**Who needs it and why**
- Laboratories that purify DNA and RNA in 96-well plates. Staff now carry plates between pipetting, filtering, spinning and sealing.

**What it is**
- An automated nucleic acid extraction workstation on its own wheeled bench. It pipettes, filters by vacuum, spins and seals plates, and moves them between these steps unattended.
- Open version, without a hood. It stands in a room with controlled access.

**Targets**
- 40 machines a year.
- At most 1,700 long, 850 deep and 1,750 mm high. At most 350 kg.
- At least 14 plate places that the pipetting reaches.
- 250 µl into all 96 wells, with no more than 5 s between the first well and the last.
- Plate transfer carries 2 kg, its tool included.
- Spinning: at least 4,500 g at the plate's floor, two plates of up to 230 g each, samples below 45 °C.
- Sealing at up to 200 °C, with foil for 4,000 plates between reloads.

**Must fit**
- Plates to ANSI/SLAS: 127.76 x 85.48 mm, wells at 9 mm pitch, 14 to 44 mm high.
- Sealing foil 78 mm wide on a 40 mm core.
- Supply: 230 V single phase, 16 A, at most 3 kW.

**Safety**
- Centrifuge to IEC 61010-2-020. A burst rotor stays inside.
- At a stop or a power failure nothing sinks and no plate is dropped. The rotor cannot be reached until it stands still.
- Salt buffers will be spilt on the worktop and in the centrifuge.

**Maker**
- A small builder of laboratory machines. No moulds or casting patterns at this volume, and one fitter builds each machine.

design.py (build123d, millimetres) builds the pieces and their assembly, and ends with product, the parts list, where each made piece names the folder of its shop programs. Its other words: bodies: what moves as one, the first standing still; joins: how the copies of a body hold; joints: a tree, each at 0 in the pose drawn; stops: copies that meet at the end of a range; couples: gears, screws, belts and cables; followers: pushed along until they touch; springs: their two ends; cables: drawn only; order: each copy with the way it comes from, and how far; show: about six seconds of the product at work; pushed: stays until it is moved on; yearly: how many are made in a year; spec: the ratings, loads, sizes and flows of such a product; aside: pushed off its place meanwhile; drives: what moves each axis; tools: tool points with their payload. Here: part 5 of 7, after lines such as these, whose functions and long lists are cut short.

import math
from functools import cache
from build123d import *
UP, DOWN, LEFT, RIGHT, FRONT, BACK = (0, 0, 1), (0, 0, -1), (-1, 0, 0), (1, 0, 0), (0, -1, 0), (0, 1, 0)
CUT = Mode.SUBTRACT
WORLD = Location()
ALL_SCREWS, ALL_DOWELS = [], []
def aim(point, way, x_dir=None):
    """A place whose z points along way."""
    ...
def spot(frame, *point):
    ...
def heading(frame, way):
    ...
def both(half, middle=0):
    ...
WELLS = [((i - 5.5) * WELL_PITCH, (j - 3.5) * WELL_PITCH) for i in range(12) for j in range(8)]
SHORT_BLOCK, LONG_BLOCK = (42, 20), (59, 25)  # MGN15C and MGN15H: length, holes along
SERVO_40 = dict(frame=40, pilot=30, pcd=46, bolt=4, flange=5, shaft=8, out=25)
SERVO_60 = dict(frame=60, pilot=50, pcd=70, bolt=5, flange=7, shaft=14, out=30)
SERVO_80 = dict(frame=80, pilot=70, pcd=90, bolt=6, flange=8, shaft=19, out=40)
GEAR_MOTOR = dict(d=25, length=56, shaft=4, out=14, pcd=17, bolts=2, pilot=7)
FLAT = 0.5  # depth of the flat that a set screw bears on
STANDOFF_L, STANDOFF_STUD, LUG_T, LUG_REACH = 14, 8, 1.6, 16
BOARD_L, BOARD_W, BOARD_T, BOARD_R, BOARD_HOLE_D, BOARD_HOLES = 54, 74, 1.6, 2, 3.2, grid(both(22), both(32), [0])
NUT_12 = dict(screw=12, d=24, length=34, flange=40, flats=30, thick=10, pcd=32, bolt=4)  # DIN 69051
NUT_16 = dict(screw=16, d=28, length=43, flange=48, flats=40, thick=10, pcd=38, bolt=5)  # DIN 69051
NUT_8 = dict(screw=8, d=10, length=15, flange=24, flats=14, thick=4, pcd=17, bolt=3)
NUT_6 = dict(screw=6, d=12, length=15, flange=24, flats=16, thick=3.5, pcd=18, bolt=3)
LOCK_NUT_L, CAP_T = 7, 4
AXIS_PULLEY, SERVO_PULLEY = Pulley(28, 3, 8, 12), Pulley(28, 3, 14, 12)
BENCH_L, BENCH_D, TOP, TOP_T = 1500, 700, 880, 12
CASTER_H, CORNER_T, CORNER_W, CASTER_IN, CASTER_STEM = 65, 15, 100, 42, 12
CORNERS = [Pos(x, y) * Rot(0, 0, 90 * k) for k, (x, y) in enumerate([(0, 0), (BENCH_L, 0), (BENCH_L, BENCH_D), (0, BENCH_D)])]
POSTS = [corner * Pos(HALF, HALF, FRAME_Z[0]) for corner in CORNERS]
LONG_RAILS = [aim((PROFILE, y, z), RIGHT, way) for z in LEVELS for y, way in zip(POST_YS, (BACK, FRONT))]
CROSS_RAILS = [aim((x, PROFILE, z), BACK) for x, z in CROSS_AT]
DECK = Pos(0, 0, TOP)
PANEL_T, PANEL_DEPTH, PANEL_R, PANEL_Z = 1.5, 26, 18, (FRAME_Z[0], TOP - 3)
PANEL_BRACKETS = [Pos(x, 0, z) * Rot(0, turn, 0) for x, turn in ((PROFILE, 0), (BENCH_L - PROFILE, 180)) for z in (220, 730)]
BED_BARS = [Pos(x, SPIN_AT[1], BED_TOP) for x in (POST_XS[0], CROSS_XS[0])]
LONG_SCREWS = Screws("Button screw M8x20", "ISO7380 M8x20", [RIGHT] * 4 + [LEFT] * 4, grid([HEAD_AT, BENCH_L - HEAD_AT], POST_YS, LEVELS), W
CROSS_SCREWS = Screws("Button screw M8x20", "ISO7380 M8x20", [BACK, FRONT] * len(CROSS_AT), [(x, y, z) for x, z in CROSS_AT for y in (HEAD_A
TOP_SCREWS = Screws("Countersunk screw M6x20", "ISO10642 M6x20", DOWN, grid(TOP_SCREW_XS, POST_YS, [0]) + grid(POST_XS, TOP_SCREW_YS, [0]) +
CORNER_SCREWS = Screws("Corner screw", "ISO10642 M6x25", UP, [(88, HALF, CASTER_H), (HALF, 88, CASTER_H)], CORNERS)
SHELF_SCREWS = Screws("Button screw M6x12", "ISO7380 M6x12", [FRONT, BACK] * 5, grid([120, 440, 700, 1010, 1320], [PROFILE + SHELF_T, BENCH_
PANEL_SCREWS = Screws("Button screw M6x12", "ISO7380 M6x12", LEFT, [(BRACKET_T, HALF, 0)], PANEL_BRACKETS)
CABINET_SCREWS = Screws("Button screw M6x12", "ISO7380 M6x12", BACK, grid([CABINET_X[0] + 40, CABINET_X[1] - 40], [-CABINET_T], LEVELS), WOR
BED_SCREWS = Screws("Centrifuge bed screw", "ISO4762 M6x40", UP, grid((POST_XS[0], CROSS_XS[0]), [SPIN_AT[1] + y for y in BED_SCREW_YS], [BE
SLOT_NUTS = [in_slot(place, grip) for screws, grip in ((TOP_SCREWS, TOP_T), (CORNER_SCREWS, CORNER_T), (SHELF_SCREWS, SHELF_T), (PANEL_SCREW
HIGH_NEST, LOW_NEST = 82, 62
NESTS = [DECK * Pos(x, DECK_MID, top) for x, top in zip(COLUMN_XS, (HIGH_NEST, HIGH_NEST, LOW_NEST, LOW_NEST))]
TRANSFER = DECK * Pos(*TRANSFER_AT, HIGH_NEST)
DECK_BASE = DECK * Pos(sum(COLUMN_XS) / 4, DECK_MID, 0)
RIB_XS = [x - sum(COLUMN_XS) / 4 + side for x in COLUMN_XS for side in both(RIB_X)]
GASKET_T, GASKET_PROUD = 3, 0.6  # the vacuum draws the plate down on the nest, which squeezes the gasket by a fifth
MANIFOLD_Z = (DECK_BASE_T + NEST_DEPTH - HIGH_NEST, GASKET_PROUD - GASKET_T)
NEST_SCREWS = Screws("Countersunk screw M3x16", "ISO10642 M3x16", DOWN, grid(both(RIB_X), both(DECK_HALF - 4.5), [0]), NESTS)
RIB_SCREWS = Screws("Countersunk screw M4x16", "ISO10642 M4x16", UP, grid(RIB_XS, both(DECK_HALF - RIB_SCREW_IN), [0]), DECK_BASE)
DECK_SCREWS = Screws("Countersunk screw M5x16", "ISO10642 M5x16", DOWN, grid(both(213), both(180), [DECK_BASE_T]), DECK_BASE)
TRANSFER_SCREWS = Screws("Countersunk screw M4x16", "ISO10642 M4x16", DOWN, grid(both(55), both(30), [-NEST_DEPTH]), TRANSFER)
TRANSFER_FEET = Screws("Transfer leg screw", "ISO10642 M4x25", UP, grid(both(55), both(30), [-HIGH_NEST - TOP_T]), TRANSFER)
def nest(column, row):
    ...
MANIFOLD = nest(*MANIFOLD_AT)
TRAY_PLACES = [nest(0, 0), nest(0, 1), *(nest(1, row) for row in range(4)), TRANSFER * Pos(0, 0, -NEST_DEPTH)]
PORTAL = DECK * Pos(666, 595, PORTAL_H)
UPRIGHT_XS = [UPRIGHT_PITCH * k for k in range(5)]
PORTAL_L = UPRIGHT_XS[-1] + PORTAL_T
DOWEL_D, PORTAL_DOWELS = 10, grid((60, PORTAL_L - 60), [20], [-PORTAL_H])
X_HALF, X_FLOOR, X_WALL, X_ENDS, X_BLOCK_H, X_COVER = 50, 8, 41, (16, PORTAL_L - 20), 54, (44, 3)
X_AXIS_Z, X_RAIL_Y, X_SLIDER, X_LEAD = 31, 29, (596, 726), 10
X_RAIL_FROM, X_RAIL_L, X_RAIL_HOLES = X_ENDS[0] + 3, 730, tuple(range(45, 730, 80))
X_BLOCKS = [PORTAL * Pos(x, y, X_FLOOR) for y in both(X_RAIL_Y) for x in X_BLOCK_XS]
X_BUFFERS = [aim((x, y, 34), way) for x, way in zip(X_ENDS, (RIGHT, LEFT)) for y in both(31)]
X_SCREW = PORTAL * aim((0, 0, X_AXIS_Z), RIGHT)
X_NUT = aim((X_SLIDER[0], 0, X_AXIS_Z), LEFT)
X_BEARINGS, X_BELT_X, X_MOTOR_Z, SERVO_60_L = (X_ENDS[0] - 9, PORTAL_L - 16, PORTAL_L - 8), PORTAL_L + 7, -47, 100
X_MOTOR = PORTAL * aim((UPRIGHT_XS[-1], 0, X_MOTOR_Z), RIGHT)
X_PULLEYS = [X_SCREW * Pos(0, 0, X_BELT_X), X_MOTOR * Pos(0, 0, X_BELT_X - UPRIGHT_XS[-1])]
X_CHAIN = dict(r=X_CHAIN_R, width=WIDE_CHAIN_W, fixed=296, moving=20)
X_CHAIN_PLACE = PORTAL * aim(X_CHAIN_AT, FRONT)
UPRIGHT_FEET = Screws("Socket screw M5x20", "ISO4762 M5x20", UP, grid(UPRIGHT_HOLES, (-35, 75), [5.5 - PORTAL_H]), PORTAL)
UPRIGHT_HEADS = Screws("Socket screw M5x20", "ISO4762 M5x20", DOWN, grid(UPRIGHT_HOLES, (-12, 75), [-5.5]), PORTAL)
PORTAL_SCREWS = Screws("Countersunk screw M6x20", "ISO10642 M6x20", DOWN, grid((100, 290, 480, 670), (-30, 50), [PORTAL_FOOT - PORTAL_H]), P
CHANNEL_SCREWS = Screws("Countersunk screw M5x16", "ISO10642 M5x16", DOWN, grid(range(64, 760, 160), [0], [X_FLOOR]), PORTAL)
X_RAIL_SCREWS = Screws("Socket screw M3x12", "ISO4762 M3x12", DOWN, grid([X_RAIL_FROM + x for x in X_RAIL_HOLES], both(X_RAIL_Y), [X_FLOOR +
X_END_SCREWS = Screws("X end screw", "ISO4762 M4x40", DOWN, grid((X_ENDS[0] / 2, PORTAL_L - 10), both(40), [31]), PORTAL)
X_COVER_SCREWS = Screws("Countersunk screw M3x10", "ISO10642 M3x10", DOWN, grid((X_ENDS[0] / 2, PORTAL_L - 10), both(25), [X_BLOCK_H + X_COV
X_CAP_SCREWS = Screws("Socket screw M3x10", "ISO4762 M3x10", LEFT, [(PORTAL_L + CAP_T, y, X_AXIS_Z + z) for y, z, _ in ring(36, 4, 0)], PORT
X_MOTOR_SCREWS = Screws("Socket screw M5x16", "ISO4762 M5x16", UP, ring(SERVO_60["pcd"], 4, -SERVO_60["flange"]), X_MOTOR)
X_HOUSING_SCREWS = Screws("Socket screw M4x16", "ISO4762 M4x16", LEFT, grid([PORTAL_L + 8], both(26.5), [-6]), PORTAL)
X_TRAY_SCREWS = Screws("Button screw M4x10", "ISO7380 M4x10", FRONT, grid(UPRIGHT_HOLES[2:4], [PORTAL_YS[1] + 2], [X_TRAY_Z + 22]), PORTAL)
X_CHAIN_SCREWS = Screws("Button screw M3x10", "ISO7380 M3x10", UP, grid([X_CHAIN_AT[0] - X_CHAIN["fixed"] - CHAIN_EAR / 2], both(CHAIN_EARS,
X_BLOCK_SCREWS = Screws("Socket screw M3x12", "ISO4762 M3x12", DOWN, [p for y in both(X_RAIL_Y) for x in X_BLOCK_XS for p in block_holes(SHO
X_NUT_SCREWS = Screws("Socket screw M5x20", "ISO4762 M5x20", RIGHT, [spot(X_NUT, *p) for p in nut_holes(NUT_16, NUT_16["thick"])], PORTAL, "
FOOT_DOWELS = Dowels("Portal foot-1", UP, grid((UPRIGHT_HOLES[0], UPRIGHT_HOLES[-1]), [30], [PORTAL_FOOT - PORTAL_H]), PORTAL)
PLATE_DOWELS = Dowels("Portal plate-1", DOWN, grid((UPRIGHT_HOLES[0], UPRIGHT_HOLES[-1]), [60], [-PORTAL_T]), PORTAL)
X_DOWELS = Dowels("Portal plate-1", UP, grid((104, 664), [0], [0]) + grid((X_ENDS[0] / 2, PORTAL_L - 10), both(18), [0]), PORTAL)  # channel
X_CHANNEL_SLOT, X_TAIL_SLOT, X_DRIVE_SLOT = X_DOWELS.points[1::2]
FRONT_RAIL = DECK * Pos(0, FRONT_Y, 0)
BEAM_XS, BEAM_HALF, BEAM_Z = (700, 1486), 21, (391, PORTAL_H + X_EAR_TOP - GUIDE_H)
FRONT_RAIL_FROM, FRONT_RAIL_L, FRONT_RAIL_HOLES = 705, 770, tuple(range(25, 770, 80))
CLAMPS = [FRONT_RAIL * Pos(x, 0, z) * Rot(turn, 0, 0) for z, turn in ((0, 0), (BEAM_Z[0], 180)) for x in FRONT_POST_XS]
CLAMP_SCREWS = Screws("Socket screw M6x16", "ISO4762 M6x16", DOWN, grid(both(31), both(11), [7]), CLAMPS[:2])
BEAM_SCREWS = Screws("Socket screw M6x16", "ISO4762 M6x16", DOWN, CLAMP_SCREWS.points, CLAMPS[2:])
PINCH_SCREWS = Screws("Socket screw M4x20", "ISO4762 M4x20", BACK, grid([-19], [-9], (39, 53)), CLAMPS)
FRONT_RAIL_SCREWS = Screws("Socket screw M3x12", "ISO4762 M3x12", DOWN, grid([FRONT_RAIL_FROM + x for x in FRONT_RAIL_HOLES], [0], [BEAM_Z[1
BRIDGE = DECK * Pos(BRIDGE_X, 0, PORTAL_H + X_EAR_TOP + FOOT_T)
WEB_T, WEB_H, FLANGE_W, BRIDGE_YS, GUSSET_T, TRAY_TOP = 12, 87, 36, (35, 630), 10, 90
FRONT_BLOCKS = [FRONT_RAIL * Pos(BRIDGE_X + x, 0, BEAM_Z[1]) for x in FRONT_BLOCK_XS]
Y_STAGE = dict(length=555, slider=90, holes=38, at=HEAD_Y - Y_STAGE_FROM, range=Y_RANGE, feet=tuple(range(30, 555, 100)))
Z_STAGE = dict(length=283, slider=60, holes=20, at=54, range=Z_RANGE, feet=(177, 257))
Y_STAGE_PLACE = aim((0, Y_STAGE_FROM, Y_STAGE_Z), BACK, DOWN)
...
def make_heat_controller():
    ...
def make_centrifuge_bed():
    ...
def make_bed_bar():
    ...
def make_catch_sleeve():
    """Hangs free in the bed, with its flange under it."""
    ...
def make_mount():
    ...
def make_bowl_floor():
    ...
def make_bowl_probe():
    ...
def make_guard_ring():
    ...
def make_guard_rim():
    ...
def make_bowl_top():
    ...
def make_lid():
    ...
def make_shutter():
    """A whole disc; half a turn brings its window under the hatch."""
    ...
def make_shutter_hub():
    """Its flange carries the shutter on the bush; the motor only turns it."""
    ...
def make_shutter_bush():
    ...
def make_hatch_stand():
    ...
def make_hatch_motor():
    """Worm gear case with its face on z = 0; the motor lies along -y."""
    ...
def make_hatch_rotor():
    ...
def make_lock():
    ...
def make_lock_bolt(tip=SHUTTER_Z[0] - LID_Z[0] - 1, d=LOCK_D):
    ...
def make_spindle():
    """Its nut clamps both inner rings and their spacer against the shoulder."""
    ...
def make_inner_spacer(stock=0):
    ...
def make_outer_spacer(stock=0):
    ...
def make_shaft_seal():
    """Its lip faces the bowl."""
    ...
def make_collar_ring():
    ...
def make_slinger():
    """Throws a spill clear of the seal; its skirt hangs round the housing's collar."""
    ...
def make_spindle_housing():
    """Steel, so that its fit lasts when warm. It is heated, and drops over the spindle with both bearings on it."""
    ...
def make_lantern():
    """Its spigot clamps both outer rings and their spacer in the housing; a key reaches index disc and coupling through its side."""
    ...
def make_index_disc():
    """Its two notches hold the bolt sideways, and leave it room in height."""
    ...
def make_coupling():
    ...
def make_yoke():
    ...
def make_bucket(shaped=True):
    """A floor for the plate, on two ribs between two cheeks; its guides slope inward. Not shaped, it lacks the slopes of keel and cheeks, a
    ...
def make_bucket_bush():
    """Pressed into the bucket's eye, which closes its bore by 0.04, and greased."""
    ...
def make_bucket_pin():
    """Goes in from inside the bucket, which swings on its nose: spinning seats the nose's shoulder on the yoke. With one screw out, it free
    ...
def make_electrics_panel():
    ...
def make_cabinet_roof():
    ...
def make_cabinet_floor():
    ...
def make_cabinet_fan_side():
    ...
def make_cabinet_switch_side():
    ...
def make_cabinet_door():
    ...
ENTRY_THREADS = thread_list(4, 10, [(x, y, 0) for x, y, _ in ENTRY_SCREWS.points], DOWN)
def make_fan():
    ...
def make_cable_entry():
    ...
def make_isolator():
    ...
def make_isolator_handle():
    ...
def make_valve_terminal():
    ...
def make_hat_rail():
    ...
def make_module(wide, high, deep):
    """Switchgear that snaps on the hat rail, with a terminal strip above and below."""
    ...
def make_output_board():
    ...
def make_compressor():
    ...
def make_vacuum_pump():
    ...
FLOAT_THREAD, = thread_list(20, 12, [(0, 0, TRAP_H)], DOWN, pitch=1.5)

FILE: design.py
def make_trap():
    with BuildPart() as part:
        turned([(0, 0), (120, 0, 8), (120, 170, 20), (56, TRAP_NECK + 5), (56, TRAP_H), (0, TRAP_H)])
        turned([(0, 3), (114, 3), (114, 165), (50, TRAP_NECK), (0, TRAP_NECK)], mode=CUT)
        holes(TRAP_PORT_D, [(x, 0) for x in both(TRAP_PORT)], "z", (TRAP_NECK, TRAP_H))
        holes(FLOAT_THREAD["d"], [(0, 0)], "z", (TRAP_NECK, TRAP_H))
    return part.part


def make_level_switch():
    """Screws into the cap's middle port; its float, on the stem, passes the port."""
    with BuildPart() as part:
        turned(shaft([(FLOAT_THREAD["d"] - 3, FLOAT_Z + 10), (6, TRAP_H - 12), (FLOAT_THREAD["d"], TRAP_H), (FLOAT_THREAD["d"] + 4, TRAP_H + 8), (6, TRAP_H + 14)], FLOAT_Z - 14))
    return part.part


def make_vacuum_filter():
    with BuildPart() as part:
        turned(shaft([(TRAP_PORT_D, 0), (9, 24), (FILTER_D, 36), (9, FILTER_H - 14), (TRAP_PORT_D, FILTER_H)], -12))
        holes(4, [(0, 0)], "z", (-12, FILTER_H))
    return part.part


@cache
def make_grommet(hole=GROMMET_HOLE, wall=CLAMPED_T):
    with BuildPart() as part:
        turned([(hole - 4, 1.5), (hole + 4, 1.5), (hole + 4, 0), (hole, 0), (hole, -wall), (hole + 1.4, -wall), (hole - 1, -wall - 2), (hole - 4, -wall - 2)])
    return part.part


def make_gland():
    with BuildPart() as part:
        turned([(0, -8), (GLAND_D, -8), (GLAND_D, 6), (19, 6), (19, 20), (14, 25), (0, 25)])
        for z, high in ((0, 4), (8, 9)):
            with BuildSketch(Plane.XY.offset(z)):
                RegularPolygon(10, 6, major_radius=False)
            extrude(amount=high)
        holes(10, [(0, 0)], "z", (-8, 25))
    return part.part


def make_clinch_nut():
    with BuildPart() as part:
        turned([(4, -0.9), (CLINCH_HOLE, -0.9), (CLINCH_HOLE, 0), (7.9, 0), (7.9, 2), (4, 2)])
    return part.part


def make_earth_lug():
    """A ring terminal with a toothed washer, under a screw's head."""
    with BuildPart() as part:
        pad(wrap([(0, 0, 4.5), (LUG_REACH - 6, 0, 2)]), "z", (-LUG_T, 0))
        discs(4, [(0, 2 - LUG_T + 0.2)], "x", (7, LUG_REACH))
        holes(4.3, [(0, 0)], "z", (-LUG_T, 0))
    return part.part


def make_stop_button():
    with BuildPart() as part:
        turned([(0, -CLAMPED_T - 7), (22, -CLAMPED_T - 7), (22, 0), (30, 0), (30, 10), (18, 12), (18, 20), (40, 20), (40, 27, 2), (24, 32), (0, 33)])
        block(both(7), both(7), (-STOP_DEPTH, -CLAMPED_T - 7))
    return part.part


def make_lead_plug():
    with BuildPart() as part:
        turned([(0, 0), (8, 0), (14, -6), (14, -26), (10, -30), (0, -30)])
    return part.part


def module(name):
    rail, x, *size = MODULES[name]
    return Pos(x, 0, DIN_ZS[rail]) * make_module(*size)


if __name__ == "__main__":
    assembly = Compound(children=[
        *[place * part for part in [make_post()] for place in POSTS],  # Post
        *[place * part for part in [make_long_rail()] for place in LONG_RAILS],  # Long rail
        *[place * part for part in [make_cross_rail()] for place in CROSS_RAILS],  # Cross rail
        *[place * part for part in [make_slot_nut()] for _, place in SLOT_NUTS],  # Slot nut
        *[place * part for part in [make_corner_plate()] for place in CORNERS],  # Corner plate
        *[place * Pos(CASTER_IN, CASTER_IN) * Rot(0, 0, turn) * part for part in [make_caster()] for place, turn in zip(CORNERS, (-15, 115, 45, 45))],  # Caster
        DECK * make_worktop(),  # Worktop-1
        WORLD * make_left_shelf(),  # Left shelf-1
        WORLD * make_right_shelf(),  # Right shelf-1
        WORLD * make_front_panel(),  # Front panel-1
        *[Pos(x, 0, PANEL_Z[1]) * Rot(0, turn, 0) * part for part in [make_panel_corner()] for x, turn in ((0, 0), (BENCH_L, 90))],  # Panel corner
        *[place * part for part in [make_panel_bracket()] for place in PANEL_BRACKETS],  # Panel bracket
        DECK_BASE * make_deck_base(),  # Deck base-1
        *[DECK_BASE * Pos(x, 0) * part for part in [make_high_rib()] for x in RIB_XS[:4]],  # High rib
        *[DECK_BASE * Pos(x, 0) * part for part in [make_low_rib()] for x in RIB_XS[4:]],  # Low rib
        *[place * part for part in [make_nest_plate()] for place in NESTS],  # Nest plate
        TRANSFER * make_transfer_nest(),  # Transfer nest-1
        *[TRANSFER * Pos(x, y, -HIGH_NEST) * part for part in [make_transfer_leg()] for x, y, _ in TRANSFER_SCREWS.points],  # Transfer leg
        *[place * make_tray() for place in TRAY_PLACES],  # Tray
        *[place * part for part in [make_filter_plate()] for place in (MANIFOLD * Pos(0, 0, GASKET_PROUD), nest(0, 3))],  # Filter plate
        MANIFOLD * make_manifold(),  # Manifold-1
        MANIFOLD * make_manifold_gasket(),  # Manifold gasket-1
        MANIFOLD * Pos(0, 0, MANIFOLD_Z[0]) * make_hose_barb(),  # Hose barb-1
        PORTAL * make_portal_foot(),  # Portal foot-1
        *[PORTAL * Pos(x, y, z - DOWEL_D) * make_dowel(DOWEL_D, 2 * DOWEL_D) for x, y, z in PORTAL_DOWELS],  # Portal dowel
        *[pin for dowels in ALL_DOWELS for pin in dowels.placed()],  # Dowel
        *[PORTAL * Pos(x, 0, 0) * part for part in [make_upright()] for x in UPRIGHT_XS[:-1]],  # Upright
        PORTAL * Pos(UPRIGHT_XS[-1], 0, 0) * make_motor_upright(),  # Motor upright-1
        PORTAL * make_portal_plate(),  # Portal plate-1
        PORTAL * make_x_channel(),  # X channel-1
        PORTAL * make_x_tail_block(),  # X tail block-1
        PORTAL * make_x_drive_block(),  # X drive block-1
        X_SCREW * Pos(0, 0, PORTAL_L) * make_x_bearing_cap(),  # X bearing cap-1
        PORTAL * make_x_cover(),  # X cover-1
        PORTAL * make_x_slider(),  # X slider-1
        *[PORTAL * Pos(X_RAIL_FROM, y, X_FLOOR) * make_rail(X_RAIL_L, X_RAIL_HOLES) for y in both(X_RAIL_Y)],  # X rail
        *[place * make_guide_block(SHORT_BLOCK) for place in X_BLOCKS],  # X block
        X_SCREW * make_x_screw(),  # X screw-1
        PORTAL * X_NUT * make_screw_nut(NUT_16),  # X nut-1
        X_SCREW * Pos(0, 0, PORTAL_L) * make_sleeve(14.5, 10, LOCK_NUT_L),  # X lock nut-1
        *[X_SCREW * Pos(0, 0, x) * make_inner_ring("6000") for x in X_BEARINGS],  # X inner ring
        *[X_SCREW * Pos(0, 0, x) * make_outer_ring("6000") for x in X_BEARINGS],  # X outer ring
        *[PORTAL * place * make_buffer() for place in X_BUFFERS],  # Buffer
        X_MOTOR * make_servo(SERVO_60, SERVO_60_L),  # X motor-1
        X_MOTOR * make_servo_rotor(SERVO_60, SERVO_60_L),  # X rotor-1
        *[place * make_pulley(AXIS_PULLEY) for place in (X_PULLEYS[0], Y_PULLEYS[0], *Z_PULLEYS)],  # Axis pulley
        *[place * AXIS_PULLEY.set_screw * make_set_screw() for place in (X_PULLEYS[0], Y_PULLEYS[0], *Z_PULLEYS)],  # Axis set screw
        *[place * make_pulley(SERVO_PULLEY) for place in (X_PULLEYS[1], Y_PULLEYS[1])],  # Servo pulley
        *[place * SERVO_PULLEY.set_screw * make_set_screw() for place in (X_PULLEYS[1], Y_PULLEYS[1])],  # Servo set screw
        *[a * make_belt([(0, 0, AXIS_PULLEY), (*spot(a.inverse() * b, 0, 0, 0)[:2], SERVO_PULLEY)], AXIS_PULLEY.width) for a, b in [X_PULLEYS]],  # X belt
        *[a * make_belt([(0, 0, AXIS_PULLEY), (*spot(a.inverse() * b, 0, 0, 0)[:2], SERVO_PULLEY)], AXIS_PULLEY.width) for a, b in [Y_PULLEYS]],  # Y belt
        *[a * make_belt([(0, 0, AXIS_PULLEY), (*spot(a.inverse() * b, 0, 0, 0)[:2], AXIS_PULLEY)], AXIS_PULLEY.width) for a, b in [Z_PULLEYS]],  # Z belt
        PORTAL * make_x_housing(),  # X housing-1
        PORTAL * make_x_tray(),  # X tray-1
        PORTAL * make_x_hanger(),  # X hanger-1
        X_CHAIN_PLACE * make_chain(X_CHAIN),  # X chain-1
        *[X_CHAIN_PLACE * chain_end(X_CHAIN, moving) * make_chain_end(X_CHAIN["width"]) for moving in (False, True)],  # X chain end
        *[place * part for part in [make_clamp()] for place in CLAMPS],  # Clamp
        *[place * part for part in [make_front_post()] for place in CLAMPS[:2]],  # Front post
        FRONT_RAIL * make_front_beam(),  # Front beam-1
        FRONT_RAIL * Pos(FRONT_RAIL_FROM, 0, BEAM_Z[1]) * make_rail(FRONT_RAIL_L, FRONT_RAIL_HOLES),  # Front rail-1

        *[place * make_guide_block(LONG_BLOCK) for place in FRONT_BLOCKS],  # Front block
        BRIDGE * make_adapter(),  # Adapter-1
        BRIDGE * make_front_foot(),  # Front foot-1
        BRIDGE * make_bridge_beam(),  # Bridge beam-1
        *[BRIDGE * Pos(0, y, 0) * part for part in [make_gusset()] for y in (BRIDGE_YS[0] - GUSSET_T, BRIDGE_YS[1])],  # Gusset
        BRIDGE * Y_STAGE_PLACE * make_stage_rail(Y_STAGE),  # Y stage-1
        BRIDGE * Y_STAGE_PLACE * Pos(0, 0, Y_STAGE["at"]) * make_stage_slider(Y_STAGE),  # Y slider-1
        Y_SCREW * make_stage_screw(Y_STAGE),  # Y screw-1
        BRIDGE * make_y_motor_plate(),  # Y motor plate-1
        BRIDGE * Y_MOTOR * make_servo(SERVO_60, Y_SERVO_L, socket=True),  # Y motor-1
        BRIDGE * Y_MOTOR * make_servo_rotor(SERVO_60, Y_SERVO_L),  # Y rotor-1
        BRIDGE * make_y_housing(),  # Y housing-1
        BRIDGE * make_y_tray(),  # Y tray-1
        Y_CHAIN_PLACE * make_chain(Y_CHAIN),  # Y chain-1
        *[Y_CHAIN_PLACE * chain_end(Y_CHAIN, moving) * make_chain_end(Y_CHAIN["width"]) for moving in (False, True)],  # Y chain end
        BRIDGE * make_y_carriage(),  # Y carriage-1
        BRIDGE * make_y_chain_bracket(),  # Y chain bracket-1
        BRIDGE * Z_STAGE_PLACE * make_stage_rail(Z_STAGE),  # Z stage-1
        BRIDGE * Z_STAGE_PLACE * Pos(0, 0, Z_STAGE["at"]) * make_stage_slider(Z_STAGE),  # Z slider-1
        Z_SCREW * make_stage_screw(Z_STAGE),  # Z screw-1
        BRIDGE * make_z_motor_plate(),  # Z motor plate-1
        BRIDGE * Z_MOTOR * make_servo(SERVO_40, BRAKE_SERVO_L, pod=1),  # Z motor-1
        BRIDGE * Z_MOTOR * make_z_socket(),  # Z socket-1
        BRIDGE * Z_MOTOR * make_servo_rotor(SERVO_40, BRAKE_SERVO_L),  # Z rotor-1
        BRIDGE * make_z_housing(),  # Z housing-1
        Z_CHAIN_PLACE * make_chain(Z_CHAIN),  # Z chain-1
        *[Z_CHAIN_PLACE * chain_end(Z_CHAIN, moving) * make_chain_end(Z_CHAIN["width"]) for moving in (False, True)],  # Z chain end
        HEAD * make_head_bracket(),  # Head bracket-1
        HEAD * make_back_plate(),  # Back plate-1
        HEAD * make_cylinder_block(),  # Cylinder block-1
        HEAD * make_seal_plate(),  # Seal plate-1
        HEAD * make_bearing_plate(),  # Bearing plate-1
        HEAD * make_capture_plate(),  # Capture plate-1
        HEAD * make_piston_plate(),  # Piston plate-1
        *[HEAD * Pos(w) * part for part in [make_piston()] for w in WELLS],  # Piston
        *[HEAD * Pos(*w, -SEAL_H) * make_sleeve(SEAL_D, PISTON_D - 2 * SEAL_SQUEEZE, SEAL_H) for w in WELLS],  # Cup seal
        *[HEAD * Pos(*w, -BLOCK_H) * part for part in [make_tip_cone()] for w in WELLS],  # Tip cone
        *[HEAD * Pos(*w, TIP_RING_Z - BLOCK_H) * part for part in [make_tip_ring()] for w in WELLS],  # Tip ring
        HEAD * make_ejector_plate(),  # Ejector plate-1
        *[HEAD * Pos(p) * part for part in [make_ejector_rod()] for p in EJECTOR_RODS],  # Ejector rod
        *[HEAD * Pos(*p, SPRING_SEAT) * make_ejector_spring() for p in EJECTOR_RODS],  # Ejector spring
        *[HEAD * Pos(p) * part for part in [make_lead_screw()] for p in LEAD_SCREWS],  # Lead screw
        *[HEAD * Pos(*p, PISTON_PLATE_Z[1]) * part for part in [make_screw_nut(NUT_6)] for p in LEAD_SCREWS],  # Lead nut
        *[HEAD * Pos(*p, HEAD_PLATE_T - 4) * make_inner_ring("684") for p in LEAD_SCREWS],  # Lead foot inner ring
        *[HEAD * Pos(*p, HEAD_PLATE_T - 4) * make_outer_ring("684") for p in LEAD_SCREWS],  # Lead foot outer ring
        *[HEAD * Pos(*p, BEARING_PLATE_Z) * make_inner_ring("625") for p in LEAD_SCREWS],  # Lead top inner ring
        *[HEAD * Pos(*p, BEARING_PLATE_Z) * make_outer_ring("625") for p in LEAD_SCREWS],  # Lead top outer ring
        *[place * make_pulley(LEAD_PULLEY) for place in LEAD_PULLEYS],  # Lead pulley
        *[place * LEAD_PULLEY.set_screw * make_set_screw() for place in LEAD_PULLEYS],  # Lead set screw
        PISTON_PULLEY_AT * make_pulley(PISTON_PULLEY),  # Piston pulley-1
        PISTON_PULLEY_AT * PISTON_PULLEY.set_screw * make_set_screw(),  # Piston set screw-1
        *[HEAD * Pos(0, 0, z) * Rot(0, 0, turn) * part for part in [make_belt([(0, 0, PISTON_PULLEY), *((*p, LEAD_PULLEY) for p in LEAD_SCREWS[2:]), PISTON_TENSIONER], LEAD_PULLEY.width)] for z, turn in zip(PISTON_BELTS, (180, 0))],  # Piston belt
        PISTON_MOTOR * make_servo(SERVO_40, PISTON_SERVO_L, pod=1),  # Piston motor-1
        PISTON_MOTOR * make_servo_rotor(SERVO_40, PISTON_SERVO_L),  # Piston rotor-1
        *[HEAD * Pos(*p, HEAD_PLATE_T) * part for part in [make_head_pillar()] for p in HEAD_PILLARS],  # Head pillar
        *[HEAD * Pos(0, y, HEAD_TOP) * make_stool_leg() for y in STOOL_YS],  # Stool leg
        HEAD * make_stool_plate(),  # Stool plate-1
        HEAD * aim((0, 0, BEARING_PLATE_Z), DOWN) * make_buffer(),  # Buffer-5
        HEAD * make_hood(),  # Hood-1
        HEAD * Pos(0, 0, TIP_TOP) * make_tips(),  # Tips-1
        nest(3, 0) * make_tip_rack(),  # Tip rack-1
        PEDESTAL * make_pedestal(),  # Pedestal-1
        PEDESTAL * make_belt_cover(),  # Belt cover-1
        ARM * make_arm_base(),  # Arm base-1
        ARM * make_spine(),  # Spine-1
        ARM * make_column_top(),  # Column top-1
        ARM * make_column(),  # Column-1
        ARM * make_column_strip(),  # Column strip-1
        ARM * make_column_cap(),  # Column cap-1
        ARM * make_port_panel(),  # Port panel-1
        *[ARM * rail * Pos(LIFT_RAIL_FROM, 0, 0) * make_rail(LIFT_RAIL_L, LIFT_RAIL_HOLES) for rail in LIFT_RAILS],  # Lift rail
        *[place * make_guide_block(SHORT_BLOCK) for place in LIFT_BLOCKS],  # Lift block
        *[ARM * place * part for part in [make_lift_stop()] for place in LIFT_STOPS],  # Lift stop
        *[ARM * place * LIFT_BUFFER_AT * make_buffer() for place in LIFT_STOPS],  # Buffer
        ARM * make_lift_carriage(),  # Lift carriage-1
        ARM * make_lift_chain_plate(),  # Lift chain plate-1
        ARM * make_lift_duct(),  # Lift duct-1
        LIFT_CHAIN_PLACE * make_chain(LIFT_CHAIN),  # Lift chain-1
        *[LIFT_CHAIN_PLACE * chain_end(LIFT_CHAIN, moving) * make_chain_end(LIFT_CHAIN["width"]) for moving in (False, True)],  # Lift chain end
        LIFT_SCREW * make_lift_screw(),  # Lift screw-1
        ARM * LIFT_NUT * make_screw_nut(NUT_12),  # Lift nut-1
        LIFT_SCREW * Pos(0, 0, BASE_T) * make_sleeve(12, 8, LOCK_NUT_L),  # Lift lock nut-1
        LIFT_SCREW * Pos(0, 0, BASE_T) * make_lift_bearing_cap(),  # Lift bearing cap-1
        *[ARM * Pos(0, LIFT_Y, z) * make_inner_ring("608") for z in LIFT_BEARINGS],  # Lift inner ring
        *[ARM * Pos(0, LIFT_Y, z) * make_outer_ring("608") for z in LIFT_BEARINGS],  # Lift outer ring
        LIFT_MOTOR * make_servo(SERVO_40, BRAKE_SERVO_L),  # Lift motor-1
        LIFT_MOTOR * make_servo_rotor(SERVO_40, BRAKE_SERVO_L),  # Lift rotor-1
        *[place * make_pulley(AXIS_PULLEY) for place in LIFT_PULLEYS],  # Axis pulley
        *[place * AXIS_PULLEY.set_screw * make_set_screw() for place in LIFT_PULLEYS],  # Axis set screw
        LIFT_PULLEYS[0] * make_belt([(0, 0, AXIS_PULLEY), (0, LIFT_Y - LIFT_MOTOR_Y, AXIS_PULLEY)], AXIS_PULLEY.width),  # Lift belt-1
        *[ARM * LIFT_BOARD * Pos(p) * make_standoff() for p in BOARD_HOLES],  # Standoff
        ARM * LIFT_BOARD * Pos(0, 0, STANDOFF_L) * make_drive_board(),  # Drive board-1
        ARM * make_shoulder(),  # Shoulder-1
        ARM * make_shoulder_cover(),  # Shoulder cover-1
        UPPER * make_upper_arm(),  # Upper arm-1
        *[place * part for part in [make_link_cover()] for place in JOINTS],  # Link cover
        *[place * part for part in [make_joint_plate()] for place in JOINTS],  # Joint plate
        *[place * part for part in [make_circular_spline()] for place in JOINTS],  # Circular spline
        *[place * part for part in [make_flexspline()] for place in JOINTS],  # Flexspline
        *[place * part for part in [make_wave_generator()] for place in JOINTS],  # Wave generator
        *[place * Pos(JOINT_MOTOR_X, 0, JOINT_PLATE_Z) * part for part in [make_round_motor(JOINT_MOTOR)] for place in JOINTS],  # Joint motor
        *[place * Pos(JOINT_MOTOR_X, 0, JOINT_PLATE_Z) * part for part in [make_round_rotor(JOINT_MOTOR)] for place in JOINTS],  # Joint rotor
        *[place * Pos(0, 0, JOINT_BELT_Z) * make_pulley(GEAR_PULLEY) for place in JOINTS],  # Gear pulley
        *[place * Pos(0, 0, JOINT_BELT_Z) * GEAR_PULLEY.set_screw * make_set_screw() for place in JOINTS],  # Gear set screw
        *[place * Pos(JOINT_MOTOR_X, 0, JOINT_BELT_Z) * make_pulley(JOINT_PULLEY) for place in JOINTS],  # Joint pulley
        *[place * Pos(JOINT_MOTOR_X, 0, JOINT_BELT_Z) * JOINT_PULLEY.set_screw * make_set_screw() for place in JOINTS],  # Joint set screw
        *[place * Pos(0, 0, JOINT_BELT_Z) * part for part in [make_belt([(0, 0, GEAR_PULLEY), (JOINT_MOTOR_X, 0, JOINT_PULLEY)], 8)] for place in JOINTS],  # Joint belt
        *[place * Pos(p) * make_standoff() for place in JOINTS for p in JOINT_STANDOFFS],  # Standoff
        *[place * Pos(JOINT_BOARD_X, 0, JOINT_BOARD_Z) * make_drive_board() for place in JOINTS],  # Drive board
        *[place * part for part in [make_joint_bush()] for place in JOINT_BUSHES],  # Joint bush
        FORE * make_forearm(),  # Forearm-1
        WRIST * Pos(0, 0, FORE_H) * make_wrist_plug(),  # Wrist plug-1
        FORE * make_wrist_deck(),  # Wrist deck-1
        FORE * make_wrist_plate(),  # Wrist plate-1
        FORE * Pos(WRIST_BOARD_X, 0, 10) * make_drive_board(),  # Drive board-4
        WRIST_DRIVE * make_round_motor(WRIST_MOTOR),  # Wrist motor-1
        WRIST_DRIVE * make_round_rotor(WRIST_MOTOR),  # Wrist rotor-1
        FORE * Pos(WRIST_MOTOR_X, 0, WRIST_BELTS[1]) * make_pulley(WRIST_PINION),  # Wrist motor pulley-1
        FORE * Pos(WRIST_MOTOR_X, 0, WRIST_BELTS[1]) * WRIST_PINION.set_screw * make_set_screw(),  # Wrist motor set screw-1
        IDLER * make_idler_shaft(),  # Idler shaft-1
        *[IDLER * Pos(0, 0, BOSS_TOP - z) * make_inner_ring("625") for z in (10, 5)],  # Idler inner ring
        *[IDLER * Pos(0, 0, BOSS_TOP - z) * make_outer_ring("625") for z in (10, 5)],  # Idler outer ring
        IDLER * Pos(0, 0, BOSS_TOP) * make_idler_spacer(),  # Idler spacer-1
        IDLER * Pos(0, 0, WRIST_BELTS[0]) * make_pulley(IDLER_PINION),  # Lead pulley-5
        IDLER * Pos(0, 0, WRIST_BELTS[0]) * IDLER_PINION.set_screw * make_set_screw(),  # Lead set screw-5
        IDLER * Pos(0, 0, WRIST_BELTS[1]) * make_pulley(IDLER_PULLEY),  # Idler pulley-1
        IDLER * Pos(0, 0, WRIST_BELTS[1]) * IDLER_PULLEY.set_screw * make_set_screw(),  # Idler set screw-1
        WRIST_SHAFT * make_wrist_shaft(),  # Wrist shaft-1
        *[WRIST * Pos(0, 0, BOSS_TOP - z) * make_inner_ring("6804") for z in (14, 7)],  # Wrist inner ring
        *[WRIST * Pos(0, 0, BOSS_TOP - z) * make_outer_ring("6804") for z in (14, 7)],  # Wrist outer ring
        WRIST * Pos(0, 0, BOSS_TOP) * make_sleeve(23.5, 20, 4),  # Wrist lock nut-1
        WRIST_SHAFT * Pos(0, 0, WRIST_BELTS[0]) * make_pulley(WRIST_PULLEY),  # Wrist pulley-1
        WRIST_SHAFT * Pos(0, 0, WRIST_BELTS[0]) * WRIST_PULLEY.set_screw * make_set_screw(),  # Wrist set screw-1
        FORE * Pos(0, 0, WRIST_BELTS[0]) * make_belt([(IDLER_X, 0, IDLER_PINION), WRIST_TENSIONER, (FORE_L, 0, WRIST_PULLEY)], 8),  # Wrist belt-1
        FORE * Pos(0, 0, WRIST_BELTS[1]) * make_belt([(WRIST_MOTOR_X, 0, WRIST_PINION), (IDLER_X, 0, IDLER_PULLEY)], 8),  # Idler belt-1
        *[place * part for part in [make_tensioner()] for place in TENSIONERS],  # Tensioner
        *[place * part for part in [make_tensioner_roller()] for place in TENSIONERS],  # Tensioner roller
        HEAD * Pos(*HIGH_TENSIONER_SCREW.points[0][:2], HEAD_TOP) * make_tensioner_spacer(),  # Tensioner spacer-1
        WRIST * make_slip_stator(),  # Slip ring stator-1
        WRIST * make_slip_rotor(),  # Slip ring rotor-1
        HAND * make_gripper_case(),  # Gripper case-1
        HAND * make_gripper_base(),  # Gripper base-1
        HAND * make_gripper_plate(),  # Gripper plate-1
        GRIP_MOTOR * make_round_motor(GEAR_MOTOR),  # Gripper motor-1
        GRIP_MOTOR * make_round_rotor(GEAR_MOTOR),  # Gripper rotor-1
        HAND * Pos(0, 0, GRIP_BOTTOM + 2) * make_pinion(),  # Pinion-1
        HAND * aim((GEAR_MOTOR["shaft"] / 2 - FLAT + 3, 0, GRIP_BOTTOM + 10.5), RIGHT) * make_set_screw(),  # Set screw-1
        JAWS[0] * make_rear_rack(),  # Rear rack-1
        JAWS[1] * make_front_rack(),  # Front rack-1
        *[place * Pos(*JAW_PIN, RACK_ZS[1] - 1.9) * make_dowel(3, 8) for place in JAWS],  # Jaw pin
        *[place * part for part in [make_finger()] for place in JAWS],  # Finger
        *[place * part for part in [make_finger_pad()] for place in JAWS],  # Finger pad
        HAND * Pos(0, 0, HELD_Z) * make_tray(),  # Tray-8
        *[place * part for part in [make_riser()] for place in RISERS],  # Riser
        *[SEALER * Pos(p) * part for part in [make_foot()] for p in FEET],  # Foot
        SEALER * make_sealer_base(),  # Sealer base-1
        SEALER * make_front_cheek(),  # Front cheek-1
        SEALER * make_rear_cheek(),  # Rear cheek-1
        *[SEALER * aim((x, y, z), (0, y, 0)) * part for part in [make_case_pillar()] for y in both(CHEEK_YS[1]) for x, z in CASE_PILLARS],  # Case pillar
        SEALER * make_sealer_hood(),  # Sealer hood-1
        SEALER * make_sealer_side(),  # Sealer side-1
        SEALER * make_sealer_rear(),  # Sealer rear-1
        SEALER * make_bezel(),  # Bezel-1
        SEALER * SCREEN * make_screen(),  # Screen-1
        DOOR * make_door(),  # Door-1
        DOOR * Pos(*MAGNET_AT, DOOR_FACES[0]) * make_magnet(),  # Door magnet-1
        DOOR_HINGE * make_door_spring(),  # Door spring-1
        *[DOOR_HINGE * aim((0, y, 0), (0, y, 0)) * make_dowel(*DOOR_PIN[:2]) for y in both(DOOR_PIN[2])],  # Door pin
        SEALER * Pos(DOOR_AT[0] - 4, MAGNET_AT[1], MOUTH[1][1] + 2) * make_door_switch(),  # Door switch-1
        *[SEALER * Pos(0, y, 0) * part for part in [make_roll_cradle()] for y in (-CHEEK_YS[0], ROLL_HALF)],  # Roll cradle
        ROLL * make_film_roll(),  # Film roll-1
        *[place * part for part in [make_roll_hub()] for place in HUBS],  # Roll hub
        *[place * HUB_SET * make_set_screw(4, 16) for place in HUBS],  # Hub set screw
        ROLL * make_roll_spindle(),  # Roll spindle-1
        SEALER * Pos(DRAWER_RAIL_FROM, 0, 0) * make_rail(DRAWER_RAIL_L, DRAWER_RAIL_HOLES),  # Drawer rail-1
        DRAWER_BLOCK * make_guide_block(SHORT_BLOCK),  # Drawer block-1
        *[SEALER * Pos(p) * make_dowel(DRAWER_STOP_D, DRAWER_STOP_L) for p in DRAWER_STOPS],  # Drawer stop
        SEALER * make_stepper_bracket(),  # Stepper bracket-1
        SEALER * DRAWER_MOTOR * make_stepper(DRAWER_STEPPER),  # Drawer motor-1
        SEALER * DRAWER_MOTOR * make_drawer_screw(),  # Drawer rotor-1

        SEALER * DRAWER_NUT * make_screw_nut(NUT_8),  # Drawer nut-1
        SEALER * make_carrier(),  # Carrier-1
        SEALER * make_drawer(),  # Drawer-1
        SEALER * make_table_post(),  # Table post-1
        SEALER * make_film_table(),  # Film table-1
        SEALER * make_film_chute(),  # Film chute-1
        *[SEALER * Pos(PRESS_X, 0, 0) * Rot(0, 0, turn) * Pos(-PRESS_X, 0, 0) * part for part in [make_anvil()] for turn in (0, 180)],  # Anvil
        SEALER * make_press_head(),  # Press head-1
        SEALER * Pos(PRESS_X, 0, 0) * make_air_cylinder(),  # Air cylinder-1
        SEALER * Pos(PRESS_X, 0, 0) * make_air_ram(),  # Air ram-1
        SEALER * make_insulator(),  # Insulator-1
        SEALER * make_platen(),  # Platen-1
        *[SEALER * aim((x, 40, HEATER_Z), FRONT) * part for part in [make_cartridge(80)] for x in HEATER_XS],  # Heater
        SEALER * aim((PRESS_X, 40, HEATER_Z), FRONT) * make_cartridge(30),  # Platen sensor-1
        *[SEALER * Pos(p) * make_set_screw() for p in HEATER_SETS],  # Set screw
        SEALER * KNIFE * make_knife(),  # Knife-1
        SEALER * make_knife_leaf(),  # Knife leaf-1
        *[SEALER * aim((KNIFE_X + LEAF_T, y, z), RIGHT) * make_nut() for _, y, z in KNIFE_SCREWS.points],  # Knife nut
        SEALER * SUCTION_PORT * make_suction_elbow(),  # Suction elbow-1
        SEALER * make_film_bar(),  # Film bar-1
        FEED * make_stepper(FEED_STEPPER),  # Feed motor-1
        FEED * make_round_rotor(FEED_STEPPER),  # Feed rotor-1
        FEED * make_feed_roller(),  # Feed roller-1
        FEED * aim((FEED_STEPPER["shaft"] / 2 - FLAT + 3, 0, 16), RIGHT) * make_set_screw(),  # Set screw-5
        FEED * Pos(0, 0, sum(CHEEK_YS)) * make_inner_ring("688"),  # Feed inner ring-1
        FEED * Pos(0, 0, sum(CHEEK_YS)) * make_outer_ring("688"),  # Feed outer ring-1
        PINCH * make_pinch_axle(),  # Pinch axle-1
        PINCH * make_pinch_roller(),  # Pinch roller-1
        *[SEALER * place * Pos(p) * make_standoff() for place in SEALER_BOARDS for p in BOARD_HOLES],  # Standoff
        *[SEALER * place * Pos(0, 0, STANDOFF_L) * make_drive_board() for place in SEALER_BOARDS],  # Drive board
        SEALER * make_heat_controller(),  # Heat controller-1
        SEALER * make_mains_cover(),  # Mains cover-1
        *[SEALER * place * part for part in [make_table_fan()] for place in TABLE_FANS],  # Table fan
        WORLD * make_centrifuge_bed(),  # Centrifuge bed-1
        *[place * part for part in [make_bed_bar()] for place in BED_BARS],  # Bed bar
        *[SPIN * Pos(p) * part for part in [make_catch_sleeve()] for p in CATCH_AT],  # Catch sleeve
        *[SPIN * Pos(p) * part for part in [make_mount()] for p in MOUNT_AT],  # Mount
        SPIN * make_bowl_floor(),  # Bowl floor-1
        SPIN * make_guard_ring(),  # Guard ring-1
        SPIN * make_guard_rim(),  # Guard rim-1
        SPIN * Pos(*PROBE_AT, BOWL_UNDER) * make_bowl_probe(),  # Bowl probe-1
        SPIN * Pos(*DRAIN_AT, BOWL_UNDER) * make_hose_barb(BOWL_FLOOR_T),  # Drain barb-1
        SPIN * make_bowl_top(),  # Bowl top-1
        SPIN * make_lid(),  # Lid-1
        SPIN * make_shutter(),  # Shutter-1
        SPIN * make_shutter_hub(),  # Shutter hub-1
        SPIN * make_shutter_bush(),  # Shutter bush-1
        SPIN * aim((HATCH_SHAFT / 2 - FLAT + 10, 0, HATCH_SET_Z), RIGHT) * make_set_screw(4, 10),  # Shutter set screw-1
        SPIN * make_hatch_stand(),  # Hatch stand-1
        HATCH_MOTOR * make_hatch_motor(),  # Hatch motor-1
        HATCH_MOTOR * make_hatch_rotor(),  # Hatch rotor-1
        SPIN * LOCK_AT * make_lock(),  # Lock-1
        SPIN * LOCK_AT * make_lock_bolt(),  # Lock bolt-1
        SPIN_MOTOR * make_servo(SERVO_80, SPIN_SERVO_L),  # Spindle motor-1
        SPIN_MOTOR * make_servo_rotor(SERVO_80, SPIN_SERVO_L),  # Spindle rotor-1
        SPIN * SPINDLE_PLACE * make_spindle(),  # Spindle-1
        SPIN * make_spindle_housing(),  # Spindle housing-1
        *[SPIN * Pos(0, 0, z) * make_inner_ring("6206") for z in SPINDLE_BEARINGS],  # Spindle inner ring
        *[SPIN * Pos(0, 0, z) * make_outer_ring("6206") for z in SPINDLE_BEARINGS],  # Spindle outer ring
        SPIN * Pos(0, 0, SPINDLE_BEARINGS[1] - LOCK_NUT_L) * make_sleeve(39, SPINDLE_D_IN, LOCK_NUT_L),  # Spindle lock nut-1
        SPIN * Pos(0, 0, SPINDLE_BEARINGS[0] - SPACER_L) * make_inner_spacer(),  # Inner spacer-1
        SPIN * Pos(0, 0, SPINDLE_BEARINGS[0] - SPACER_L) * make_outer_spacer(),  # Outer spacer-1
        SPIN * Pos(0, 0, HOUSING_Z[1] - SHAFT_SEAL_H) * make_shaft_seal(),  # Shaft seal-1
        SPIN * Pos(0, 0, COLLAR_RING_Z) * make_collar_ring(),  # Collar ring-1
        SPIN * make_slinger(),  # Slinger-1
        SPIN * make_index_disc(),  # Index disc-1
        SPIN * INDEX_AT * make_lock(),  # Index lock-1
        SPIN * INDEX_AT * Pos(0, 0, LOCK_STROKE) * make_lock_bolt(INDEX_D / 2 - INDEX_IN - LANTERN_HALF, LOCK_D - 0.03),  # Index bolt-1
        SPIN * make_lantern(),  # Lantern-1
        SPIN * make_coupling(),  # Coupling-1
        *[SPIN * aim((SERVO_80["shaft"] / 2 - FLAT + 10, 0, z), RIGHT) * make_set_screw(6, 10) for z in SPINDLE_SETS],  # Spindle set screw
        SPIN * make_yoke(),  # Yoke-1
        *[place * part for part in [make_bucket()] for place in BUCKETS],  # Bucket
        *[place * part for part in [make_bucket_pin()] for place in BUCKET_PINS],  # Bucket pin
        *[place * Pos(0, 0, YOKE_ARM[1] - BUCKET_HALF[1]) * part for part in [make_bucket_bush()] for place in BUCKET_PINS],  # Bucket bush
        *[place * Pos(0, 0, -PIN_WASHER[2]) * make_sleeve(*PIN_WASHER) for place in BUCKET_PINS],  # Pin washer
        WORLD * make_electrics_panel(),  # Electrics panel-1
        BOX_FLOOR * make_cabinet_floor(),  # Cabinet floor-1
        BOX_ROOF * make_cabinet_roof(),  # Cabinet roof-1
        BOX_LEFT * make_cabinet_fan_side(),  # Cabinet fan side-1
        BOX_RIGHT * make_cabinet_switch_side(),  # Cabinet switch side-1
        WORLD * make_cabinet_door(),  # Cabinet door-1
        FAN * make_fan(),  # Fan-1
        BOX_FLOOR * make_cable_entry(),  # Cable entry-1
        ISOLATOR * make_isolator(),  # Isolator-1
        ISOLATOR * make_isolator_handle(),  # Isolator handle-1
        *[Pos(0, 0, z) * part for part in [make_hat_rail()] for z in DIN_ZS],  # Hat rail
        module("Mains inlet"),  # Mains inlet-1
        module("Breaker"),  # Breaker-1
        module("Contactor"),  # Contactor-1
        module("Stop relay"),  # Stop relay-1
        module("Logic supply"),  # Logic supply-1
        module("Motor supply"),  # Motor supply-1
        module("Ethernet switch"),  # Ethernet switch-1
        module("Computer"),  # Computer-1
        module("Fuse block"),  # Fuse block-1
        module("Standstill monitor"),  # Standstill monitor-1
        module("Brake resistor"),  # Brake resistor-1
        module("Spindle contactor"),  # Spindle contactor-1
        module("Load contactor"),  # Load contactor-1
        module("Spindle drive"),  # Spindle drive-1
        VALVES * make_valve_terminal(),  # Valve terminal-1
        *[Pos(x, 0, DIN_ZS[1]) * part for part in [make_module(*SERVO_DRIVE)] for x in SERVO_DRIVE_XS],  # Servo drive
        *[OUTPUT_BOARD * Pos(p) * make_standoff() for p in OUTPUT_HOLES],  # Standoff
        OUTPUT_BOARD * Pos(0, 0, STANDOFF_L) * make_output_board(),  # Output board-1
        COMPRESSOR * make_compressor(),  # Compressor-1
        PUMP * make_vacuum_pump(),  # Vacuum pump-1
        *[place * part for part in [make_trap()] for place in TRAPS],  # Trap
        *[place * part for part in [make_level_switch()] for place in TRAPS],  # Level switch
        TRAPS[1] * Pos(TRAP_PORT, 0, TRAP_H) * make_vacuum_filter(),  # Vacuum filter-1
        *[DECK * Pos(p) * make_grommet() for p in WAYS.values()],  # Grommet
        SEALER * aim((0, *SEALER_PORTS[2]), LEFT) * make_grommet(GLAND_D + 0.2, CASE_T),  # Sealer grommet-1
        *[place * part for part in [make_gland()] for place, _ in GLANDS],  # Gland
        *[place * Pos(0, 0, -wall - 5) * make_sleeve(22, GLAND_D, 5) for place, wall in GLANDS],  # Gland nut
        *[place * part for part in [make_clinch_nut()] for place in CLINCH_NUTS],  # Clinch nut
        *[screws.places()[0] * make_earth_lug() for screws in (EARTH_SCREW, SEALER_EARTH, SHELF_EARTH, WORKTOP_EARTH, PLATEN_EARTH, BRIDGE_EARTH)],  # Earth lug
        *[DECK * Pos(p) * part for part in [make_stop_button()] for p in STOP_AT],  # Stop button
        *[DECK * Pos(*p, -CLAMPED_T - 5) * make_sleeve(30, 22, 5) for p in STOP_AT],  # Stop button nut
        *[DECK * Pos(p) * part for part in [make_lead_plug()] for p in X_PLUGS],  # Lead plug
        *LONG_SCREWS.placed(),  # Button screw M8x20
        *CROSS_SCREWS.placed(),  # Button screw M8x20
        *TOP_SCREWS.placed(),  # Countersunk screw M6x20
        *CORNER_SCREWS.placed(),  # Corner screw
        *SHELF_SCREWS.placed(),  # Button screw M6x12
        *PANEL_SCREWS.placed(),  # Button screw M6x12
        *CABINET_SCREWS.placed(),  # Button screw M6x12
        *BED_SCREWS.placed(),  # Centrifuge bed screw
        *NEST_SCREWS.placed(),  # Countersunk screw M3x16
        *RIB_SCREWS.placed(),  # Countersunk screw M4x16
        *DECK_SCREWS.placed(),  # Countersunk screw M5x16
        *TRANSFER_SCREWS.placed(),  # Countersunk screw M4x16
        *TRANSFER_FEET.placed(),  # Transfer leg screw
        *UPRIGHT_FEET.placed(),  # Socket screw M5x20
        *UPRIGHT_HEADS.placed(),  # Socket screw M5x20
        *PORTAL_SCREWS.placed(),  # Countersunk screw M6x20
        *CHANNEL_SCREWS.placed(),  # Countersunk screw M5x16
        *X_RAIL_SCREWS.placed(),  # Socket screw M3x12
        *X_END_SCREWS.placed(),  # X end screw
        *X_COVER_SCREWS.placed(),  # Countersunk screw M3x10
        *X_CAP_SCREWS.placed(),  # Socket screw M3x10
        *X_MOTOR_SCREWS.placed(),  # Socket screw M5x16
        *X_HOUSING_SCREWS.placed(),  # Socket screw M4x16
        *X_TRAY_SCREWS.placed(),  # Button screw M4x10
        *X_CHAIN_SCREWS.placed(),  # Button screw M3x10
        *X_BLOCK_SCREWS.placed(),  # Socket screw M3x12
        *X_NUT_SCREWS.placed(),  # Socket screw M5x20
        *CLAMP_SCREWS.placed(),  # Socket screw M6x16
        *BEAM_SCREWS.placed(),  # Socket screw M6x16
        *PINCH_SCREWS.placed(),  # Socket screw M4x20
        *FRONT_RAIL_SCREWS.placed(),  # Socket screw M3x12
        *ADAPTER_SCREWS.placed(),  # Socket screw M4x16
        *FRONT_BLOCK_SCREWS.placed(),  # Socket screw M3x10
        *BRIDGE_SCREWS.placed(),  # Socket screw M5x16
        *HEEL_SCREWS.placed(),  # Heel screw
        *GUSSET_SCREWS.placed(),  # Gusset screw
        *Y_STAGE_SCREWS.placed(),  # Socket screw M4x12
        *Y_PLATE_SCREWS.placed(),  # Socket screw M4x16
        *Y_MOTOR_SCREWS.placed(),  # Socket screw M5x16
        *Y_HOUSING_SCREWS.placed(),  # Socket screw M3x12
        *Y_TRAY_SCREWS.placed(),  # Countersunk screw M3x10
        *Y_CHAIN_SCREWS.placed(),  # Button screw M3x10
        *HANGER_SCREWS.placed(),  # Button screw M4x10
        *BRIDGE_EARTH.placed(),  # Earth screw
        *X_CHAIN_ENDS.placed(),  # Button screw M3x10
        *CARRIAGE_SCREWS.placed(),  # Socket screw M4x16
        *Z_STAGE_SCREWS.placed(),  # Socket screw M4x16
        *Z_PLATE_SCREWS.placed(),  # Socket screw M4x16
        *Z_MOTOR_SCREWS.placed(),  # Socket screw M4x12

        *Z_HOUSING_SCREWS.placed(),  # Socket screw M3x12
        *Z_TONGUE_SCREW.placed(),  # Button screw M3x6
        *ARM_BRACKET_SCREWS.placed(),  # Socket screw M4x16
        *Y_CHAIN_ENDS.placed(),  # Socket screw M3x12
        *Z_CHAIN_SCREWS.placed(),  # Socket screw M3x16
        *HEAD_BRACKET_SCREWS.placed(),  # Socket screw M4x16
        *BACK_SCREWS.placed(),  # Countersunk screw M5x20
        *CORE_SCREWS.placed(),  # Countersunk screw M4x16
        *BLOCK_SCREWS.placed(),  # Countersunk screw M3x16
        *HEAD_PILLAR_SCREWS.placed(),  # Countersunk screw M4x16
        *STOOL_SCREWS.placed(),  # Stool screw
        *PISTON_MOTOR_SCREWS.placed(),  # Socket screw M4x10
        *LOW_TENSIONER_SCREW.placed(),  # Socket screw M3x16
        *HIGH_TENSIONER_SCREW.placed(),  # Socket screw M3x25
        *HOOD_SCREWS.placed(),  # Button screw M3x8
        *Z_CHAIN_ENDS.placed(),  # Socket screw M3x12
        *CAPTURE_SCREWS.placed(),  # Countersunk screw M3x12
        *LEAD_NUT_SCREWS.placed(),  # Socket screw M3x10
        *EJECTOR_SCREWS.placed(),  # Socket screw M2.5x8
        *ARM_BOLTS.placed(),  # Arm bolt
        *BELT_COVER_SCREWS.placed(),  # Button screw M4x6
        *SPINE_FEET.placed(),  # Spine foot screw
        *SPINE_HEADS.placed(),  # Socket screw M6x16
        *COLUMN_SCREWS.placed(),  # Button screw M4x10
        *STRIP_SCREWS.placed(),  # Countersunk screw M3x10
        *CAP_SCREWS.placed(),  # Socket screw M3x10
        *LIFT_RAIL_SCREWS.placed(),  # Socket screw M3x12
        *LIFT_STOP_SCREWS.placed(),  # Socket screw M5x20
        *LIFT_CAP_SCREWS.placed(),  # Socket screw M3x10
        *LIFT_MOTOR_SCREWS.placed(),  # Socket screw M4x10
        *LIFT_BOARD_SCREWS.placed(),  # Button screw M3x6
        *CHAIN_PLATE_SCREWS.placed(),  # Button screw M3x10
        *LIFT_CHAIN_SCREWS.placed(),  # Button screw M3x10
        *DUCT_SCREWS.placed(),  # Countersunk screw M3x12
        *LIFT_CHAIN_ENDS.placed(),  # Socket screw M3x12
        *LIFT_BLOCK_SCREWS.placed(),  # Lift block screw
        *LIFT_NUT_SCREWS.placed(),  # Socket screw M4x16
        *HORN_SCREWS.placed(),  # Horn screw
        *SHOULDER_COVER_SCREWS.placed(),  # Countersunk screw M3x10
        *SHOULDER_SCREWS.placed(),  # Socket screw M3x12
        *ELBOW_SCREWS.placed(),  # Socket screw M3x12
        *GEAR_SCREWS.placed(),  # Socket screw M3x12
        *JOINT_MOTOR_SCREWS.placed(),  # Countersunk screw M3x8
        *JOINT_BOARD_SCREWS.placed(),  # Button screw M3x6
        *LINK_COVER_SCREWS.placed(),  # Countersunk screw M3x10
        *WRIST_DECK_SCREWS.placed(),  # Countersunk screw M3x12
        *WRIST_PLATE_SCREWS.placed(),  # Socket screw M3x10
        *WRIST_MOTOR_SCREWS.placed(),  # Countersunk screw M3x8
        *WRIST_BOARD_SCREWS.placed(),  # Button screw M3x6
        *SLIP_SCREWS.placed(),  # Button screw M3x8
        *WRIST_TENSIONER_SCREW.placed(),  # Socket screw M3x16
        *FLANGE_SCREWS.placed(),  # Socket screw M3x10
        *GRIP_BASE_SCREWS.placed(),  # Socket screw M3x25
        *GRIP_MOTOR_SCREWS.placed(),  # Countersunk screw M3x8
        *GRIP_PLATE_SCREWS.placed(),  # Countersunk screw M3x10
        *REAR_FINGER_SCREWS.placed(),  # Socket screw M2.5x8
        *FRONT_FINGER_SCREWS.placed(),  # Socket screw M2.5x8
        *RISER_SCREWS.placed(),  # Riser screw
        *CHEEK_SCREWS.placed(),  # Countersunk screw M4x20
        *DRAWER_RAIL_SCREWS.placed(),  # Socket screw M3x12
        *BRACKET_SCREWS.placed(),  # Countersunk screw M4x20
        *DRAWER_MOTOR_SCREWS.placed(),  # Countersunk screw M3x12
        *FEED_MOTOR_SCREWS.placed(),  # Countersunk screw M3x12
        *PRESS_HEAD_SCREWS.placed(),  # Countersunk screw M5x20
        *ANVIL_SCREWS.placed(),  # Countersunk screw M5x20
        *CRADLE_SCREWS.placed(),  # Countersunk screw M4x16
        *FILM_BAR_SCREWS.placed(),  # Film bar screw
        *PINCH_AXLE_SCREWS.placed(),  # Countersunk screw M3x16
        *CYLINDER_SCREWS.placed(),  # Socket screw M5x16
        *PILLAR_SCREWS.placed(),  # Countersunk screw M4x16
        *CASE_SCREWS.placed(),  # Button screw M4x10
        *SKIRT_SCREWS.placed(),  # Button screw M3x8
        *BEZEL_SCREWS.placed(),  # Bezel screw
        *REAR_SCREWS.placed(),  # Button screw M3x10
        *SEALER_BOARD_SCREWS.placed(),  # Button screw M3x6
        *SEALER_EARTH.placed(),  # Earth screw
        *THERMOSTAT_SCREWS.placed(),  # Socket screw M4x10
        *MAINS_COVER_SCREWS.placed(),  # Button screw M4x6
        *TABLE_FAN_SCREWS.placed(),  # Socket screw M3x25
        *CARRIER_SCREWS.placed(),  # Socket screw M3x12
        *DRAWER_NUT_SCREWS.placed(),  # Drawer nut screw
        *DRAWER_SCREWS.placed(),  # Countersunk screw M4x16
        *POST_SCREWS.placed(),  # Table post screw
        *TABLE_SCREWS.placed(),  # Countersunk screw M3x10
        *PLATEN_SCREWS.placed(),  # Socket screw M4x20
        *PLATEN_EARTH.placed(),  # Earth screw
        *KNIFE_SCREWS.placed(),  # Countersunk screw M3x8
        *LEAF_SCREWS.placed(),  # Button screw M3x6
        *MOUNT_SCREWS.placed(),  # Mount screw
        *GUARD_HEADS.placed(),  # Guard head screw
        *CATCH_SCREWS.placed(),  # Catch screw
        *HOUSING_SCREWS.placed(),  # Spindle housing screw
        *SPIN_MOTOR_SCREWS.placed(),  # Spindle motor screw
        *LID_SCREWS.placed(),  # Socket screw M3x12
        *HATCH_MOTOR_SCREWS.placed(),  # Countersunk screw M3x8
        *STAND_SCREWS.placed(),  # Socket screw M4x12
        *LOCK_SCREWS.placed(),  # Lock screw
        *INDEX_SCREWS.placed(),  # Lock screw
        *YOKE_SCREWS.placed(),  # Yoke screw
        *PIN_SCREWS.placed(),  # Button screw M8x20
        *SHUTTER_SCREWS.placed(),  # Shutter screw
        *DIN_SCREWS.placed(),  # Button screw M4x6
        *EARTH_SCREW.placed(),  # Earth screw
        *SHELF_EARTH.placed(),  # Earth screw
        *WORKTOP_EARTH.placed(),  # Earth screw
        *OUTPUT_BOARD_SCREWS.placed(),  # Button screw M3x6
        *COMPRESSOR_SCREWS.placed(),  # Socket screw M6x16
        *PUMP_SCREWS.placed(),  # Socket screw M5x12
        *VALVE_SCREWS.placed(),  # Socket screw M5x12
        *BOX_SCREWS.placed(),  # Cabinet screw
        *FAN_SCREWS.placed(),  # Cabinet screw
        *ENTRY_SCREWS.placed(),  # Cabinet screw
    ])


# ================================================================ product
def some(name, first, last=None):
    """Copies 1 to first, or first to last."""
    return [f"{name}-{k}" for k in (range(first, last + 1) if last else range(1, first + 1))]


def one(*names):
    return [f"{name}-1" for name in names]


def made(material, finish, *names, **more):
    return {name: {"folder": name.lower().replace(" ", "_"), "material": material, "finish": finish, **more} for name in names}


def bought(what, finish, material, grams, **more):
    return {"bought": what, "finish": finish, "material": material, "grams": grams, **more}

def with_screws(bodies):
    return {body: copies + [n for s in ALL_SCREWS + ALL_DOWELS if s.body == body for n in s.names()] for body, copies in bodies.items()}


def put(copies, way=None, travel=None, frame=WORLD):
    copies = [copies if copies[0] == "@" or copies[-1].isdigit() and "-" in copies[-4:] else copies + "-1"] if isinstance(copies, str) else copies
    return {"put": copies, **({"from": heading(frame, way), "travel": travel} if way else {})}


def bring(copy, *moves):
    """A way in of several straight moves, from its place outward."""
    return {**put(copy), "path": [list(move) for move in moves]}


def group(name, *steps):
    return {"group": name, "steps": list(steps)}


def wound(name):
    return {"put": [name], "in_place": "wound"}
